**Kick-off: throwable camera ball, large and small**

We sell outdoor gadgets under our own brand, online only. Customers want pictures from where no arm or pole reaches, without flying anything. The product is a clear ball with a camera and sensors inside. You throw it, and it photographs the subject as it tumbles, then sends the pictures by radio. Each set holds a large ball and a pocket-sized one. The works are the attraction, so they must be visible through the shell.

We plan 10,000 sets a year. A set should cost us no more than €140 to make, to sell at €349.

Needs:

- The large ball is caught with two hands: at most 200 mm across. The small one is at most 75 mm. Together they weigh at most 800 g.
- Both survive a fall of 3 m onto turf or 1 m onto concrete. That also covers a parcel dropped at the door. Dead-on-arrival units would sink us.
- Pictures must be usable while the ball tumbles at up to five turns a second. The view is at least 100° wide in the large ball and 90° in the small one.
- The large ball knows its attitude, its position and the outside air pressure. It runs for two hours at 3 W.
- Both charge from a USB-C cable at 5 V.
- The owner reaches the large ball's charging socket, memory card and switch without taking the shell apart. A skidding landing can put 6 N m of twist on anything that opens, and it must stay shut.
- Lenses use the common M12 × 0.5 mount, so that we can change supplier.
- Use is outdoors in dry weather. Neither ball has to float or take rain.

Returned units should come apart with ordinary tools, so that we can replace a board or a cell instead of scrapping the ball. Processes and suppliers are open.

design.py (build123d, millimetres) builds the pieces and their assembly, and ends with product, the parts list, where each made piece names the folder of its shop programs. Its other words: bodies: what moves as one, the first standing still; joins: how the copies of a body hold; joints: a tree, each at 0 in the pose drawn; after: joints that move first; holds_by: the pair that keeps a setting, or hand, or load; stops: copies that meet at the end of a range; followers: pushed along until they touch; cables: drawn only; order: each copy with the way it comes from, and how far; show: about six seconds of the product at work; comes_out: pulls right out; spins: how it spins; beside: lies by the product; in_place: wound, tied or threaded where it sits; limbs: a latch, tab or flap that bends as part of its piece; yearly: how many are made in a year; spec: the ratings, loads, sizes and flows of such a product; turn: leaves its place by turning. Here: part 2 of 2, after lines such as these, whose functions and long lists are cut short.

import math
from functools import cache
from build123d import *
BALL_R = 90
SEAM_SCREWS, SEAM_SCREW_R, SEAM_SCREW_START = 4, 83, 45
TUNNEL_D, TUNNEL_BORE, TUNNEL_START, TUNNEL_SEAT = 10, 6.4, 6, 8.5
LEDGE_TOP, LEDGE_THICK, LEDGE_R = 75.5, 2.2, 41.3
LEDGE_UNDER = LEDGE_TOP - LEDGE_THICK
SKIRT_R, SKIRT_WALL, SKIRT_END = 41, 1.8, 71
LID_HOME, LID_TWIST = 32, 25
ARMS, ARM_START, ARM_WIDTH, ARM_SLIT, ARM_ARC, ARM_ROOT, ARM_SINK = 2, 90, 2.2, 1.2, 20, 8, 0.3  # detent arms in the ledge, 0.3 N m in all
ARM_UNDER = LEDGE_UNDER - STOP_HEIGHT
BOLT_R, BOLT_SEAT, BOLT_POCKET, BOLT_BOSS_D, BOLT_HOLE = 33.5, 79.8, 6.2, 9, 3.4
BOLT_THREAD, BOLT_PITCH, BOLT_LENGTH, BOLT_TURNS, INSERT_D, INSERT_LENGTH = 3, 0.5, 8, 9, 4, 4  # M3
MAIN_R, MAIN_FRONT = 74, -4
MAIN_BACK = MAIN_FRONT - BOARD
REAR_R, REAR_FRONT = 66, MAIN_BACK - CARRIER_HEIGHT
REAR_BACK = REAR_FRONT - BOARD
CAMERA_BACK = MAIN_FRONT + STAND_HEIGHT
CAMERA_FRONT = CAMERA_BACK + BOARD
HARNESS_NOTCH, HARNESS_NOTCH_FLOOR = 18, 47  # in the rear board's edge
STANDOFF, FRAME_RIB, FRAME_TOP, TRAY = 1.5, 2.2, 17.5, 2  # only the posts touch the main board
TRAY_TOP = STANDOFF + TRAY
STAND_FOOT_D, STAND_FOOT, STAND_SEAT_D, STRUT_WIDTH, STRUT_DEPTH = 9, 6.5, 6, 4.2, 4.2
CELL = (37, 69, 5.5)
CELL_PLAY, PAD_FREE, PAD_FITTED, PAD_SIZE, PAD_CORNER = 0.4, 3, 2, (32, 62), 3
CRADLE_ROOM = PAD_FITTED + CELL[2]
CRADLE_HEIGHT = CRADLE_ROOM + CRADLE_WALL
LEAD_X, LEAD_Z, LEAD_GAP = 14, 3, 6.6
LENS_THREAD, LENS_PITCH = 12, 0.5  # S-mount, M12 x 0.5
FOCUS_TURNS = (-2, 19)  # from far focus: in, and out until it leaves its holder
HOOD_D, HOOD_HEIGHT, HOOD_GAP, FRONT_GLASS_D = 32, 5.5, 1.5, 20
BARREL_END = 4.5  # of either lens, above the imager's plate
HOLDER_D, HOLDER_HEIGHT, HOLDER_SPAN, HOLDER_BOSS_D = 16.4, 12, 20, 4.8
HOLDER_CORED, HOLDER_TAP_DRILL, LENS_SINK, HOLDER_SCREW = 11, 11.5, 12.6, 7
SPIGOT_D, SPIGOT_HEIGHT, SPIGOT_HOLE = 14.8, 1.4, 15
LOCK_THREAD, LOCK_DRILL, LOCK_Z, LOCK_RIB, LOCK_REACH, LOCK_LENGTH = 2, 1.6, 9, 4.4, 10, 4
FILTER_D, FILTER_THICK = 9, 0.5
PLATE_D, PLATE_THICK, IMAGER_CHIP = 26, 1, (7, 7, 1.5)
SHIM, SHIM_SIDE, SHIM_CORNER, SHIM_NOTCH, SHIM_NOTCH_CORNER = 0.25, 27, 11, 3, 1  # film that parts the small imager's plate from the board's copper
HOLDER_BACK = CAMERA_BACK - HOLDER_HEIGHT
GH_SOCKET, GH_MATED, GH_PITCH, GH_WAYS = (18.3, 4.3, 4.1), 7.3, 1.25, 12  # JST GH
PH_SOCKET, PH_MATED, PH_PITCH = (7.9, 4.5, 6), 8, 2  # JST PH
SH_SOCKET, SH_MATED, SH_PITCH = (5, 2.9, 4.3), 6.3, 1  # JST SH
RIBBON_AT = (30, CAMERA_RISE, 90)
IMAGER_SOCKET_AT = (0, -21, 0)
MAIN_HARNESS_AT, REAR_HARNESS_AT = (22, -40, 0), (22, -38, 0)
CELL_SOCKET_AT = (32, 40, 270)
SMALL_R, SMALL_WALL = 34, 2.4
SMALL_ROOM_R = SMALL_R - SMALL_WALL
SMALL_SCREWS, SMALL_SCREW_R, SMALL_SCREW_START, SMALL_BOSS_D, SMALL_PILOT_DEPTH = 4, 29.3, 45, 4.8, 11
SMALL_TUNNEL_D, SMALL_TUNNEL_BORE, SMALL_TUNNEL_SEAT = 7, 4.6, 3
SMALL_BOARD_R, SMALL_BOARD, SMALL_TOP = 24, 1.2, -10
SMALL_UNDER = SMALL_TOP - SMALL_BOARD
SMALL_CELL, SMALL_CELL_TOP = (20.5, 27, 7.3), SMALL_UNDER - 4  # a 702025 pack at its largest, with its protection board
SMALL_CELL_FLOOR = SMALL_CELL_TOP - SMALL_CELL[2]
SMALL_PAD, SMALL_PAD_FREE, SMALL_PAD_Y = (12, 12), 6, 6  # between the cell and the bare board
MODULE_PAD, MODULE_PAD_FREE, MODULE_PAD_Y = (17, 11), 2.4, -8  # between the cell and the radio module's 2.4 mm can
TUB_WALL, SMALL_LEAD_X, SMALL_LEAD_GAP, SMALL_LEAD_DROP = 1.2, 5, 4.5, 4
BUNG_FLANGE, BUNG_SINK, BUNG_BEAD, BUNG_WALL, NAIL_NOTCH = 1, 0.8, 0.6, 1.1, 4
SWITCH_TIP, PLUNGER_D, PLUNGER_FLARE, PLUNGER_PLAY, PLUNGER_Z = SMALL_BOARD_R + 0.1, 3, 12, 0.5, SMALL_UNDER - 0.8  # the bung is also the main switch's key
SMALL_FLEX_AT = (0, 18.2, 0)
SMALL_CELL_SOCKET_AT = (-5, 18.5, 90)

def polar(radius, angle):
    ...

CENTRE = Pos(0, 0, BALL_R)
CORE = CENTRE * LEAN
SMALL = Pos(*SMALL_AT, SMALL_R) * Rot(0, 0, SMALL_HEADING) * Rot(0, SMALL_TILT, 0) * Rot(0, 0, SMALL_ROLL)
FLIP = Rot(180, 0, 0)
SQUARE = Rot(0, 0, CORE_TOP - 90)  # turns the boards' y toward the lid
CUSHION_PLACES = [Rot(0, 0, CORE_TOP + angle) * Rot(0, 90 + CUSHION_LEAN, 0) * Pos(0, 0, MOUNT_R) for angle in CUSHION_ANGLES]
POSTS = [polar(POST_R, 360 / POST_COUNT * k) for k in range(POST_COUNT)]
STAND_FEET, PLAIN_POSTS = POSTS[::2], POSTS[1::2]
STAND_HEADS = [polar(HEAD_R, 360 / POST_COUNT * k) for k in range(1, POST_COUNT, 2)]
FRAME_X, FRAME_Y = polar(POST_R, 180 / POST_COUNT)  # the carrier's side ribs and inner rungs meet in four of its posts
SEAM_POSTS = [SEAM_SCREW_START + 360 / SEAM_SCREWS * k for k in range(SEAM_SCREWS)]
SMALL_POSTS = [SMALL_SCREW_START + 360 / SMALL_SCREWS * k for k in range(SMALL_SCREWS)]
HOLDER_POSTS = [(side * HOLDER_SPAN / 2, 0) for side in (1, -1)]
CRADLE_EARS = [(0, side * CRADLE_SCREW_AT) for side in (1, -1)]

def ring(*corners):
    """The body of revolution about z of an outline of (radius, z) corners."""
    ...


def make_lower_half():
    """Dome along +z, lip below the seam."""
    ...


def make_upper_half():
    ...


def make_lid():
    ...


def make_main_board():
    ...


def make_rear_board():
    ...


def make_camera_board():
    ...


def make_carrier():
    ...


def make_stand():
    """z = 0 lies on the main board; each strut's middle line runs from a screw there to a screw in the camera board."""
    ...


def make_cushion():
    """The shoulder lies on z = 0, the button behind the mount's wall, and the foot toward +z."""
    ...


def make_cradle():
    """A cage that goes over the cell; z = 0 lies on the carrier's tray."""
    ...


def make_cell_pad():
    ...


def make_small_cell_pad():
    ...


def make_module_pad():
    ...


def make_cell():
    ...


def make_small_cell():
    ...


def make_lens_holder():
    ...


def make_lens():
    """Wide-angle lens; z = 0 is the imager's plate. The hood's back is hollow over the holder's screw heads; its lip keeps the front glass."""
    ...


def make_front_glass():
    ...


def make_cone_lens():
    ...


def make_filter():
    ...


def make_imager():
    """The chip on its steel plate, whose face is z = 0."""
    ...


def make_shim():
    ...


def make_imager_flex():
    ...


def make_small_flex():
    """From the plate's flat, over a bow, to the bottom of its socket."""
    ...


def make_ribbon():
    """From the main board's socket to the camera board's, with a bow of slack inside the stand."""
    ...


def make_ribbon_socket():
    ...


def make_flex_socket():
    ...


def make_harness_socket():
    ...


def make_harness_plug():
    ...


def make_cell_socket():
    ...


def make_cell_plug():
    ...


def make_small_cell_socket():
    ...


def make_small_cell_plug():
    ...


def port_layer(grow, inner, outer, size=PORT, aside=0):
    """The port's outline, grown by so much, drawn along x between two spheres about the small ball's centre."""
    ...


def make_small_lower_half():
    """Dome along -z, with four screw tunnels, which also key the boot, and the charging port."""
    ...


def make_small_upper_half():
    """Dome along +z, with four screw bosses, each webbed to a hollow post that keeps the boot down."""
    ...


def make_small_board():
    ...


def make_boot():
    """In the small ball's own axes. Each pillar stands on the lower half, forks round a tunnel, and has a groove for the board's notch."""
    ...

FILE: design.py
def make_bung():
    """In the small ball's own axes: flush outside, with a bead behind the wall; its skin carries a conical plunger."""
    with BuildPart() as part:
        add(port_layer(BUNG_FLANGE, SMALL_R - BUNG_SINK, SMALL_R))
        add(port_layer(0.05, SMALL_ROOM_R - 1, SMALL_R - BUNG_SINK / 2))
        add(port_layer(BUNG_BEAD, SMALL_ROOM_R - 0.8, SMALL_ROOM_R))
        add(port_layer(-BUNG_WALL, SMALL_BOARD_R, SMALL_R - BUNG_WALL), mode=Mode.SUBTRACT)
        with BuildSketch(Plane.YZ.offset(SWITCH_TIP + PLUNGER_PLAY)):
            with Locations((0, PLUNGER_Z)):
                Circle(PLUNGER_D / 2)
        extrude(amount=SMALL_R - SWITCH_TIP, taper=-PLUNGER_FLARE)
        Sphere(SMALL_R, rotation=(0, 0, 180), mode=Mode.INTERSECT)
    return part.part


def pan_screw(diameter, length, head_d, head_height, point):
    """A cross-recessed pan head screw; the head bears on z = 0."""
    tip = diameter / 10 if point > diameter / 2 else diameter / 2 - point
    with BuildPart() as part:
        add(ring((0, -length), (tip, -length), (diameter / 2, point - length), (diameter / 2, 0), (head_d / 2, 0), (head_d / 2, 0.55 * head_height), (0.32 * head_d, head_height), (0, head_height)))
        with BuildSketch(Plane.XY.offset(head_height)):
            Rectangle(0.55 * head_d, 0.13 * head_d)
            Rectangle(0.13 * head_d, 0.55 * head_d)
        extrude(amount=-0.6 * head_height, mode=Mode.SUBTRACT)
    return part.part


def make_seam_screw():
    return pan_screw(2.9, 19, 5.5, 2.4, 2.3)


def make_core_screw():
    return pan_screw(2.9, 9.5, 5.5, 2.4, 2.3)


def make_stand_screw():
    return pan_screw(2.9, 16, 5.5, 2.4, 2.3)


def make_lid_screw():
    return pan_screw(BOLT_THREAD, BOLT_LENGTH, 5.6, 2.4, 0.3)


def make_lid_insert():
    return ring((BOLT_THREAD / 2, 0), (INSERT_D / 2, 0), (INSERT_D / 2, -INSERT_LENGTH), (BOLT_THREAD / 2, -INSERT_LENGTH))


def make_holder_screw():
    return pan_screw(2.2, HOLDER_SCREW, 3.9, 1.5, 0.3)


def make_small_seam_screw():
    return pan_screw(2.2, 9.5, 4.2, 1.8, 1.8)


def make_lock_screw():
    with BuildPart() as part:
        add(ring((0, 0), (LOCK_THREAD / 2, 0), (LOCK_THREAD / 2, 0.25 - LOCK_LENGTH), (LOCK_THREAD / 2 - 0.25, -LOCK_LENGTH), (0, -LOCK_LENGTH)))
        with BuildSketch():
            RegularPolygon(0.45, 6, major_radius=False)
        extrude(amount=-1.2, mode=Mode.SUBTRACT)
    return part.part


def on_board(frame, at, z, under=False):
    """A socket's place on the front of a board, or under it."""
    return frame * Pos(at[0], at[1], z) * Rot(0, 0, at[2]) * (FLIP if under else Location())


OPTICS = CORE * Pos(0, 0, HOLDER_BACK)
SMALL_OPTICS = SMALL * Pos(0, 0, SMALL_TOP + SHIM + PLATE_THICK) * Rot(0, 0, 180)
LOCK = Pos(0, LENS_THREAD / 2 + LOCK_LENGTH, LOCK_Z) * Rot(-90, 0, 0)
MAIN_RIBBON = on_board(CORE, RIBBON_AT, MAIN_FRONT)
UPRIGHT = CORE * SQUARE
CARRIER = on_board(UPRIGHT, (0, 0, 0), MAIN_BACK, under=True)
MAIN_HARNESS = on_board(UPRIGHT, MAIN_HARNESS_AT, MAIN_BACK, under=True)
REAR_HARNESS = on_board(UPRIGHT, REAR_HARNESS_AT, REAR_BACK, under=True)
CELL_BAY = on_board(UPRIGHT, (0, 0, 90), MAIN_BACK - TRAY_TOP, under=True)
CELL_SOCKET = on_board(UPRIGHT, CELL_SOCKET_AT, MAIN_BACK, under=True)
BOLT = CENTRE * Pos(BOLT_R, 0, BOLT_SEAT)
SMALL_CELL_SOCKET = on_board(SMALL, SMALL_CELL_SOCKET_AT, SMALL_UNDER, under=True)

if __name__ == "__main__":
    cushion, holder, imager, ir_filter = make_cushion(), make_lens_holder(), make_imager(), make_filter()
    ribbon_socket, harness_socket, harness_plug = make_ribbon_socket(), make_harness_socket(), make_harness_plug()
    core_screw, stand_screw, seam_screw = make_core_screw(), make_stand_screw(), make_seam_screw()
    holder_screw, small_seam_screw, lock_screw = make_holder_screw(), make_small_seam_screw(), make_lock_screw()
    assembly = Compound(children=[
        CENTRE * FLIP * make_lower_half(),  # Lower half-1
        CENTRE * make_upper_half(),  # Upper half-1
        CENTRE * Rot(0, 0, LID_HOME) * make_lid(),  # Lid-1
        BOLT * make_lid_insert(),  # Lid insert-1
        BOLT * make_lid_screw(),  # Lid screw-1
        *[CENTRE * Pos(*polar(SEAM_SCREW_R, angle), -TUNNEL_SEAT) * FLIP * seam_screw for angle in SEAM_POSTS],  # Seam screw
        CORE * Pos(0, 0, MAIN_BACK) * make_main_board(),  # Main board-1
        CORE * Pos(0, 0, REAR_BACK) * make_rear_board(),  # Rear board-1
        CORE * Pos(0, 0, CAMERA_BACK) * make_camera_board(),  # Camera board-1
        *[CORE * place * cushion for place in CUSHION_PLACES],  # Cushion
        CARRIER * make_carrier(),  # Carrier-1
        CORE * Pos(0, 0, MAIN_FRONT) * make_stand(),  # Stand-1
        *[CORE * Pos(*at, MAIN_FRONT + STAND_FOOT) * stand_screw for at in STAND_FEET],  # Stand screw
        *[CORE * Pos(*at, MAIN_FRONT) * core_screw for at in PLAIN_POSTS],  # Core screw
        *[CORE * Pos(*at, REAR_BACK) * FLIP * core_screw for at in POSTS],  # Core screw
        *[CORE * Pos(*at, CAMERA_FRONT) * core_screw for at in STAND_HEADS],  # Core screw
        CELL_BAY * make_cell_pad(),  # Cell pad-1
        CELL_BAY * Pos(0, 0, PAD_FITTED) * make_cell(),  # Cell-1
        CELL_BAY * make_cradle(),  # Cradle-1
        *[CELL_BAY * Pos(*at, CRADLE_HEIGHT) * core_screw for at in CRADLE_EARS],  # Core screw
        CELL_SOCKET * make_cell_socket(),  # Cell socket-1
        CELL_SOCKET * make_cell_plug(),  # Cell plug-1
        *[place * harness_socket for place in (MAIN_HARNESS, REAR_HARNESS)],  # Harness socket
        *[place * harness_plug for place in (MAIN_HARNESS, REAR_HARNESS)],  # Harness plug
        MAIN_RIBBON * ribbon_socket,  # Ribbon socket-1
        on_board(CORE, RIBBON_AT, CAMERA_BACK, under=True) * ribbon_socket,  # Ribbon socket-2
        on_board(CORE, IMAGER_SOCKET_AT, CAMERA_BACK, under=True) * ribbon_socket,  # Ribbon socket-3
        MAIN_RIBBON * make_ribbon(),  # Ribbon-1
        *[place * holder for place in (OPTICS, SMALL_OPTICS)],  # Lens holder
        *[place * imager for place in (OPTICS, SMALL_OPTICS)],  # Imager
        *[place * Pos(0, 0, BARREL_END - FILTER_THICK) * ir_filter for place in (OPTICS, SMALL_OPTICS)],  # Infrared filter
        *[place * LOCK * lock_screw for place in (OPTICS, SMALL_OPTICS)],  # Lock screw
        OPTICS * make_imager_flex(),  # Imager flex-1
        OPTICS * make_lens(),  # Lens-1
        CORE * Pos(0, 0, CAMERA_FRONT + HOOD_GAP + HOOD_HEIGHT - 2) * make_front_glass(),  # Front glass-1
        *[CORE * Pos(*at, CAMERA_FRONT) * holder_screw for at in HOLDER_POSTS],  # Holder screw
        *[OPTICS * Pos(*at, -PLATE_THICK) * FLIP * holder_screw for at in HOLDER_POSTS],  # Holder screw
        *[SMALL * Pos(*at, SMALL_UNDER) * FLIP * holder_screw for at in HOLDER_POSTS],  # Holder screw
        SMALL * make_small_lower_half(),  # Small lower half-1
        SMALL * make_small_upper_half(),  # Small upper half-1
        SMALL * Pos(0, 0, SMALL_UNDER) * make_small_board(),  # Small board-1
        SMALL * Pos(0, 0, SMALL_TOP) * make_shim(),  # Imager shim-1
        SMALL * make_boot(),  # Boot-1
        SMALL * make_bung(),  # Bung-1
        *[SMALL * Pos(*polar(SMALL_SCREW_R, angle), -SMALL_TUNNEL_SEAT) * FLIP * small_seam_screw for angle in SMALL_POSTS],  # Small seam screw
        SMALL * Pos(0, 0, SMALL_CELL_FLOOR) * make_small_cell(),  # Small cell-1
        SMALL * Pos(0, MODULE_PAD_Y, SMALL_CELL_TOP) * make_module_pad(),  # Module pad-1
        SMALL * Pos(0, SMALL_PAD_Y, SMALL_UNDER - SMALL_PAD_FREE) * make_small_cell_pad(),  # Small cell pad-1
        SMALL_CELL_SOCKET * make_small_cell_socket(),  # Small cell socket-1
        SMALL_CELL_SOCKET * make_small_cell_plug(),  # Small cell plug-1
        on_board(SMALL, SMALL_FLEX_AT, SMALL_TOP) * make_flex_socket(),  # Flex socket-1
        SMALL_OPTICS * make_small_flex(),  # Small flex-1
        SMALL_OPTICS * make_cone_lens(),  # Cone lens-1
    ])


def spot(frame, x, y, z):
    return [round(v, 3) for v in (frame * Pos(x, y, z)).position]


def way(frame, x, y, z):
    return [round(v, 5) for v in (frame * Pos(x, y, z)).position - frame.position]


def copies(name, first, last):
    return [f"{name}-{k}" for k in range(first, last + 1)]


def put(names, frame, direction, travel):
    return {"put": names, "from": way(frame, *direction), "travel": travel}


def wire(diameter, colour, *points):
    return {"d": diameter, "finish": f"{colour} plastic", "through": [["ball", spot(frame, *at), way(frame, *heading)] for frame, at, heading in points]}


def made(folder, material, finish, **more):
    return {"folder": folder, "material": material, "finish": finish, **more}


def bought(name, material, finish, grams, **more):
    return {"bought": name, "material": material, "finish": finish, "grams": grams, **more}


def thread(male, diameter, pitch, start, end):
    return {"male": male, "d": diameter, "pitch": pitch, "from": start, "to": end}


def focus(name, frame, lens, screw):
    return {"name": name, "type": "screw", "on": "ball", "moves": name + " lens", "at": spot(frame, 0, 0, 0), "axis": way(frame, *UP), "pitch": LENS_PITCH,
            "range": [360 * turns for turns in FOCUS_TURNS], "holds_by": [screw, lens], "comes_out": True}


def detent(name, angle):
    """One spring arm of the lid's ledge, which bends outward about its root."""
    arm, end = Rot(0, 0, angle), polar(LEDGE_R + ARM_WIDTH, ARM_ARC / 2)[1]
    corners = [spot(arm, SKIRT_R - 1.5, 0.6 - end, ARM_UNDER - 0.1), spot(arm, LEDGE_R + ARM_WIDTH + 0.2, end + 0.2, LEDGE_TOP + 0.1)]
    return {"name": name, "of": "Upper half-1", "box": [list(map(side, *corners)) for side in (min, max)],
            "at": spot(CENTRE * arm, *polar(LEDGE_R + ARM_WIDTH / 2, -ARM_ARC / 2), LEDGE_UNDER), "axis": [0, 0, -1], "range": [0, 3]}


def cell_lead(k):
    """Out of the cradle, over the carrier's rung in one of three arches, and down into the plug: way 1 plus, 2 thermistor, 3 ground."""
    aside = (k - 1) * PH_PITCH
    across, end, arch = LEAD_X + aside, CELL[1] / 2, FRAME_TOP - TRAY_TOP + 4.5 - aside
    return [(CELL_BAY, (across, end, LEAD_Z), (0, 1, 0)), (CELL_BAY, (across, end + 2.5, LEAD_Z), (0, 1, 0)), (CELL_BAY, (across, end + 7, LEAD_Z + 5), UP),
            (CELL_BAY, (FRAME_Y, end + 2, arch), (1, 0, 0)), (CELL_SOCKET, (aside, 0, PH_MATED), DOWN)]


def harness_lead(k):
    """From the main board, through the notch in the rear board's edge, to the plug on that board's outer face."""
    across, notch = (k - (GH_WAYS - 1) / 2) * GH_PITCH, HARNESS_NOTCH_FLOOR + REAR_HARNESS_AT[1] + 3
    return [(MAIN_HARNESS, (across, 0, GH_MATED), UP), (REAR_HARNESS, (across, notch, 0), UP),
            (REAR_HARNESS, (across, notch / 2, GH_MATED + notch / 2), (0, -1, 0)), (REAR_HARNESS, (across, 0, GH_MATED), DOWN)]


def small_cell_lead(k):
    """Out of the boot, along the cell's end, and up into the plug."""
    aside, level = (k - 1) * SH_PITCH, SMALL_CELL_TOP - SMALL_LEAD_DROP
    return [(SMALL, (SMALL_LEAD_X + aside, SMALL_CELL[1] / 2, level), (0, 1, 0)), (SMALL, (0, SMALL_CELL_SOCKET_AT[1] + aside, level - 1), (-1, 0, 0)),
            (SMALL_CELL_SOCKET, (aside, 2.5, SH_MATED + 2.6), (0, -1, 0)), (SMALL_CELL_SOCKET, (aside, 0, SH_MATED), DOWN)]


UP, DOWN = (0, 0, 1), (0, 0, -1)
DETENTS = [f"detent {k + 1}" for k in range(ARMS)]
LEAD_COLOURS = ("red", "yellow", "black")
HARNESS_COLOURS = ("red", "orange", "black", "black", *["grey"] * (GH_WAYS - 4))
LENS_THREADS = [thread(True, LENS_THREAD, LENS_PITCH, [0, 0, HOLDER_HEIGHT + SPIGOT_HEIGHT + 1.1], [0, 0, BARREL_END])]

product = {
    "name": "Throwable camera ball, large and small",
    "yearly": 10000,
    "pieces": {
        "Lower half": made("lower_half", "PC", "clear"),
        "Upper half": made("upper_half", "PC", "clear"),
        "Lid": made("lid", "PC", "clear"),
        "Main board": made("main_board", "FR4", "#5f9a5c plastic"),
        "Rear board": made("rear_board", "FR4", "#3f7f45 plastic"),
        "Camera board": made("camera_board", "FR4", "#24664a plastic"),
        "Cushion": made("cushion", "TPU", "clear"),  # 95 Shore A
        "Carrier": made("carrier", "PC", "clear"),
        "Stand": made("stand", "PC", "clear"),
        "Cradle": made("cradle", "PC", "clear"),
        "Cell pad": made("cell_pad", "foam", "grey foam"),
        "Lens holder": made("lens_holder", "PA6-GF30", "#2b2d30 plastic", threads=[
            thread(False, LENS_THREAD, LENS_PITCH, [0, 0, HOLDER_HEIGHT + SPIGOT_HEIGHT], [0, 0, 0]),
            thread(False, LOCK_THREAD, 0.4, [0, LOCK_REACH, LOCK_Z], [0, LENS_THREAD / 2, LOCK_Z])]),
        "Small lower half": made("small_lower_half", "PC", "clear"),
        "Small upper half": made("small_upper_half", "PC", "clear"),
        "Small board": made("small_board", "FR4", "#6a8f3c plastic"),
        "Small cell pad": made("small_cell_pad", "foam", "grey foam"),
        "Module pad": made("module_pad", "foam", "grey foam"),
        "Boot": made("boot", "silicone", "clear"),  # 60 Shore A
        "Bung": made("bung", "silicone", "clear"),  # 50 Shore A
        "Imager shim": made("imager_shim", "PET", "clear"),
        "Lens": bought("wide-angle lens 120 deg, S-mount M12 x 0.5, 32 mm hood", "aluminium 6061-T6", "#121314 paint", 12, threads=LENS_THREADS),
        "Front glass": bought("wide-angle lens 120 deg, S-mount M12 x 0.5, 32 mm hood", "glass", "#1a2226 plastic", 2),
        "Cone lens": bought("cone lens 100 deg, S-mount M12 x 0.5", "aluminium 6061-T6", "#25282a paint", 5, threads=LENS_THREADS),
        "Infrared filter": bought("infrared-cut filter 9 x 0.5, 650 nm", "glass", "clear", 0.1),
        "Imager": bought("CMOS imager module 752 x 480, global shutter, 3.3 V 0.3 W", "stainless steel 304", "stainless steel 304", 4),
        "Imager flex": bought("flex tail of the imager, 24 ways at 0.5 mm, 21 mm", "PET", "#b87a22 plastic", 0.1, flexible=True),
        "Small flex": bought("flex tail of the imager, 24 ways at 0.5 mm, 10 mm", "PET", "#b87a22 plastic", 0.1, flexible=True),
        "Ribbon": bought("flat flexible cable, 24 ways at 0.5 mm, 60 mm, contacts on opposite faces", "PET", "white plastic", 0.4, flexible=True),
        "Ribbon socket": bought("FFC socket Molex 502231-2400, upright, with locking clamp", "PA6-GF30", "#d9d2bd plastic", 0.5),
        "Flex socket": bought("FFC socket Hirose FH12-24S, flat, with locking clamp", "PA6-GF30", "#d9d2bd plastic", 0.3),
        "Harness socket": bought("socket JST BM12B-GHS, 1 A a way", "PA6-GF30", "#e6e0cf plastic", 0.4),
        "Harness plug": bought("plug JST GHR-12V, 1 A a way", "PBT-GF30", "white plastic", 0.3),
        "Cell socket": bought("socket JST B3B-PH-K, 2 A", "PA6", "#e6e0cf plastic", 0.2),
        "Cell plug": bought("plug JST PHR-3, 2 A", "PA6", "white plastic", 0.2),
        "Small cell socket": bought("socket JST BM03B-SRSS, 1 A", "PA6", "#e6e0cf plastic", 0.1),
        "Small cell plug": bought("plug JST SHR-03V, 1 A", "PBT-GF30", "white plastic", 0.1),
        "Cell": bought("lithium polymer cell 3.7 V 2000 mAh, 69 x 37 x 5.5, with protection and thermistor", "aluminium 1050-H14", "#8f9a94 plastic", 36),
        "Small cell": bought("lithium polymer cell 3.7 V 300 mAh, 702025, 27 x 20.5 x 7.3 with protection and thermistor", "aluminium 1050-H14", "#8f9a94 plastic", 7),
        "Seam screw": {"bought": "TAPPING 2.9x19"},
        "Core screw": {"bought": "TAPPING 2.9x9.5"},
        "Stand screw": {"bought": "TAPPING 2.9x16"},
        "Lid screw": {"bought": "ISO7045 M3x8"},
        "Lid insert": {"bought": "INSERT M3x4"},
        "Holder screw": bought("thread-forming screw for plastics, pan head, flat end, K22 x 7", "mild steel S235", "zinc steel", 0.25, threads=[
            thread(True, 2.2, -0.98, [0, 0, 0], [0, 0, -HOLDER_SCREW])]),
        "Small seam screw": {"bought": "TAPPING 2.2x9.5"},
        "Lock screw": {"bought": "ISO4026 M2x4"},
    },
    "bodies": {"ball": ["Lower half-1"], "lid": ["Lid-1", "Lid insert-1"], "lid screw": ["Lid screw-1"],
               "focus lens": ["Lens-1", "Front glass-1", "Infrared filter-1"], "small focus lens": ["Cone lens-1", "Infrared filter-2"]},
    "joins": [
        *[[name, "Carrier-1", "snap"] for name in copies("Cushion", 1, 6)],
        ["Lid insert-1", "Lid-1", "press"],
        *[[name, "Main board-1", "solder"] for name in ("Cell socket-1", "Harness socket-1", "Ribbon socket-1")],
        *[[name, "Camera board-1", "solder"] for name in copies("Ribbon socket", 2, 3)],
        *[[name, "Small board-1", "solder"] for name in ("Small cell socket-1", "Flex socket-1")],
        ["Harness socket-2", "Rear board-1", "solder"],
        ["Cell plug-1", "Cell socket-1", "press"], ["Small cell plug-1", "Small cell socket-1", "press"],
        ["Harness plug-1", "Harness socket-1", "press"], ["Harness plug-2", "Harness socket-2", "press"],
        # Each flat cable slides in free and its socket's clamp is then shut; the clamps are drawn shut
        ["Ribbon-1", "Ribbon socket-1", "clamp"], ["Ribbon-1", "Ribbon socket-2", "clamp"],
        ["Imager flex-1", "Ribbon socket-3", "clamp"], ["Small flex-1", "Flex socket-1", "clamp"],
        ["Imager flex-1", "Imager-1", "solder"], ["Small flex-1", "Imager-2", "solder"],
        ["Infrared filter-1", "Lens-1", "glue"], ["Infrared filter-2", "Cone lens-1", "glue"],
        ["Cell pad-1", "Carrier-1", "glue"], ["Small cell pad-1", "Small board-1", "glue"], ["Module pad-1", "Small cell-1", "glue"],
        ["Boot-1", "Small board-1", "snap"], ["Bung-1", "Small lower half-1", "snap"],
    ],
    "joints": [
        # Both detents hold the lid while its screw is driven; it lifts out at the open end of its twist
        {"name": "lid", "type": "hinge", "on": "ball", "moves": "lid", "at": spot(CENTRE, 0, 0, LEDGE_TOP), "axis": [0, 0, 1], "range": [0, LID_TWIST],
         "after": {"lid screw": 360 * BOLT_TURNS}, "holds_by": ["Lid screw-1", "Upper half-1"]},
        {"name": "lid screw", "type": "screw", "on": "lid", "moves": "lid screw", "at": spot(BOLT, 0, 0, 0), "axis": [0, 0, 1], "pitch": BOLT_PITCH,
         "range": [0, 360 * (BOLT_LENGTH / BOLT_PITCH + 1)], "holds_by": ["Lid screw-1", "Lid insert-1"], "comes_out": True},
        focus("focus", OPTICS, "Lens-1", "Lock screw-1"),
        focus("small focus", SMALL_OPTICS, "Cone lens-1", "Lock screw-2"),
    ],
    "stops": [{"joint": "lid", "at": angle, "between": ["Lid-1", "Upper half-1"]} for angle in (0, LID_TWIST)],
    "limbs": [detent(name, ARM_START + 360 / ARMS * k) for k, name in enumerate(DETENTS)],
    "followers": [{"joint": name, "between": [name, "Lid-1"], "toward": -1} for name in DETENTS],
    "spins": {"axis": way(CENTRE, *(SMALL.position - CENTRE.position).normalized()), "at": spot(CENTRE, 0, 0, 0)},
    "beside": ["Small lower half-1"],
    # Rails of the large ball, which has no motor, brake or fan:
    #   VBAT   cell, 3.7 V 1.2 A: three leads (plus, thermistor, ground) to the main board's 2 A fuse; charged at 0.5 A from USB-C under the lid;
    #          a transistor in the ground lead blocks a reversed cell, also while charging, and the small ball's board has the same
    #   VFUSED VBAT behind the fuse, 20 uA: one way of the harness to the regulator that keeps the rear board's clock and satellite memory alive
    #   VSYS   VFUSED behind the main switch, 3.7 V 1.2 A: one 1 A way of the harness to the rear board, two of the ribbon to the camera board
    #   +3V3   2 A step-down converters on the main board (0.5 A drawn) and the rear board (0.4 A); two 0.6 A regulators on the camera board (0.1 A)
    # Sensors: imager -> its flex -> camera board's buffers -> ribbon -> processor's camera port; light and heat -> ribbon -> the camera's own I2C bus;
    #   gyroscope (SPI), impact, compass and air pressure (I2C) lie on the main board; satellite receiver and radio -> harness -> UART and SPI.
    # Small ball: cell, 3.7 V 0.5 A, three leads to a 0.75 A fuse, main switch and three 3.3 V regulators; imager -> its flex, and gyroscope, to the radio processor.
    #   It charges at 0.2 A through its port, and a press on the bung turns it on or off. Asleep, with both imager rails off, it draws about 0.15 mA until its gyroscope wakes it.
    "cables": [
        *[wire(1.2, colour, *cell_lead(k)) for k, colour in enumerate(LEAD_COLOURS)],
        *[wire(0.8, colour, *harness_lead(k)) for k, colour in enumerate(HARNESS_COLOURS)],
        *[wire(0.6, colour, *small_cell_lead(k)) for k, colour in enumerate(LEAD_COLOURS)],
    ],
    # The sockets are soldered with the boards' other parts, the imagers come with their tails, and the plugs come on their wires
    "order": [
        {"group": "lens", "steps": [{"put": ["Lens-1", "Front glass-1"]}, put(["Infrared filter-1"], CORE, DOWN, 10)]},
        {"group": "camera", "steps": [
            {"put": ["Camera board-1"]},
            put(copies("Ribbon socket", 2, 3), CORE, DOWN, 10),
            put(["Lens holder-1"], CORE, DOWN, 15),
            put(copies("Holder screw", 1, 2), CORE, UP, 15),
            put(["Imager-1"], CORE, DOWN, 15),
            put(copies("Holder screw", 3, 4), CORE, DOWN, 15),
            {"put": ["Imager flex-1"], "in_place": "threaded"},
            put(["@lens"], CORE, UP, 25),
            put(["Lock screw-1"], CORE, (0, 1, 0), 60)]},
        {"group": "radio", "steps": [{"put": ["Rear board-1"]}, put(["Harness socket-2"], CORE, DOWN, 10)]},
        {"group": "processor", "steps": [{"put": ["Main board-1"]}, put(["Ribbon socket-1"], CORE, UP, 10), put(["Cell socket-1", "Harness socket-1"], CORE, DOWN, 10)]},
        {"group": "core", "steps": [
            {"put": ["Carrier-1"]},
            *[put([f"Cushion-{k + 1}"], CORE * place, UP, 15) for k, place in enumerate(CUSHION_PLACES)],
            put(["@processor"], CORE, UP, 20),
            put(copies("Core screw", 1, 3), CORE, UP, 20),
            put(["Stand-1"], CORE, UP, 20),
            put(copies("Stand screw", 1, 3), CORE, UP, 30),
            put(["@camera"], CORE, UP, 30),
            put(copies("Core screw", 10, 12), CORE, UP, 20),
            {"put": ["Ribbon-1"], "in_place": "threaded"},
            put(["Cell pad-1"], CORE, DOWN, 35),
            put(["Cell-1"], CORE, DOWN, 35),
            put(["Cradle-1"], CORE, DOWN, 35),
            put(copies("Core screw", 13, 14), CORE, DOWN, 35),
            put(["Cell plug-1", "Harness plug-1"], CORE, DOWN, 20),
            put(["@radio"], CORE, DOWN, 20),
            put(copies("Core screw", 4, 9), CORE, DOWN, 15),
            put(["Harness plug-2"], CORE, DOWN, 6)]},
        {"group": "lid", "steps": [{"put": ["Lid-1"]}, put(["Lid insert-1"], CENTRE, UP, 15)]},
        {"group": "cone lens", "steps": [{"put": ["Cone lens-1"]}, put(["Infrared filter-2"], SMALL, DOWN, 10)]},
        {"group": "small cell", "steps": [{"put": ["Small cell-1"]}, put(["Module pad-1"], SMALL, UP, 10)]},
        {"group": "small core", "steps": [
            {"put": ["Small board-1"]},
            put(["Flex socket-1", "Imager shim-1"], SMALL, UP, 10),
            put(["Imager-2"], SMALL, UP, 10),
            put(["Small cell socket-1"], SMALL, DOWN, 10),
            {"put": ["Small flex-1"], "in_place": "threaded"},
            put(["Lens holder-2"], SMALL, UP, 15),
            put(copies("Holder screw", 5, 6), SMALL, DOWN, 15),
            put(["@cone lens"], SMALL, UP, 20),
            put(["Lock screw-2"], SMALL_OPTICS, (0, 1, 0), 30),
            put(["Small cell pad-1"], SMALL, DOWN, 10),
            put(["@small cell"], SMALL, DOWN, 10),
            put(["Small cell plug-1"], SMALL, DOWN, 6),
            put(["Boot-1"], SMALL, DOWN, 30)]},
        {"group": "small ball", "steps": [
            {"put": ["Small lower half-1"]},
            put(["@small core"], SMALL, UP, 30),
            put(["Small upper half-1"], SMALL, UP, 30),
            put(copies("Small seam screw", 1, SMALL_SCREWS), SMALL, DOWN, 35),
            put(["Bung-1"], SMALL, (1, 0, 0), 15)]},
        {"put": ["Lower half-1"]},
        put(["@core"], CENTRE, UP, 110),
        put(["Upper half-1"], CENTRE, UP, 90),
        put(copies("Seam screw", 1, 4), CENTRE, DOWN, 60),
        {**put(["@lid"], CENTRE, UP, 20), "turn": {"at": spot(CENTRE, 0, 0, 0), "axis": [0, 0, 1], "angle": LID_TWIST}},
        put(["Lid screw-1"], CENTRE, UP, 20),
        put(["@small ball"], CENTRE, (1, 0, 0), 80),
    ],
    "show": [
        {"move": {"focus": 720, "small focus": 720, "lid screw": 360 * BOLT_TURNS}, "seconds": 0.8},
        {"move": {"lid": LID_TWIST}, "seconds": 0.5},
        {"move": {"lid": 0}, "seconds": 0.5},
        {"move": {"focus": 0, "small focus": 0, "lid screw": 0}, "seconds": 0.8},
        {"light": True, "seconds": 0.5},
        {"move": {"spin": 720}, "seconds": 3.5, "steady": True},
    ],
    # Mass is an estimate, for both balls; power and hours are the large ball's. Loads: a skid on the lid, and the three boards and the cell in a rated landing.
    "spec": {"size": [None, None, 2 * BALL_R], "grams": 600, "volts": 3.7, "watts": 3, "run_hours": 2, "loads": [
        {"joint": "lid", "newton_metres": 6},
        {"on": "Cradle-1", "newtons": 200, "way": way(CORE, *DOWN), "at": spot(CELL_BAY, 0, 0, CRADLE_ROOM)},
        {"on": "Camera board-1", "newtons": 300, "way": [0, 0, -1], "at": spot(CORE, 0, 0, CAMERA_BACK)},
        {"on": "Main board-1", "newtons": 300, "way": way(CORE, *DOWN), "at": spot(CORE, 0, 0, MAIN_FRONT)},
        {"on": "Rear board-1", "newtons": 320, "way": [0, 0, -1], "at": spot(CORE, 0, 0, REAR_FRONT)}]},
}
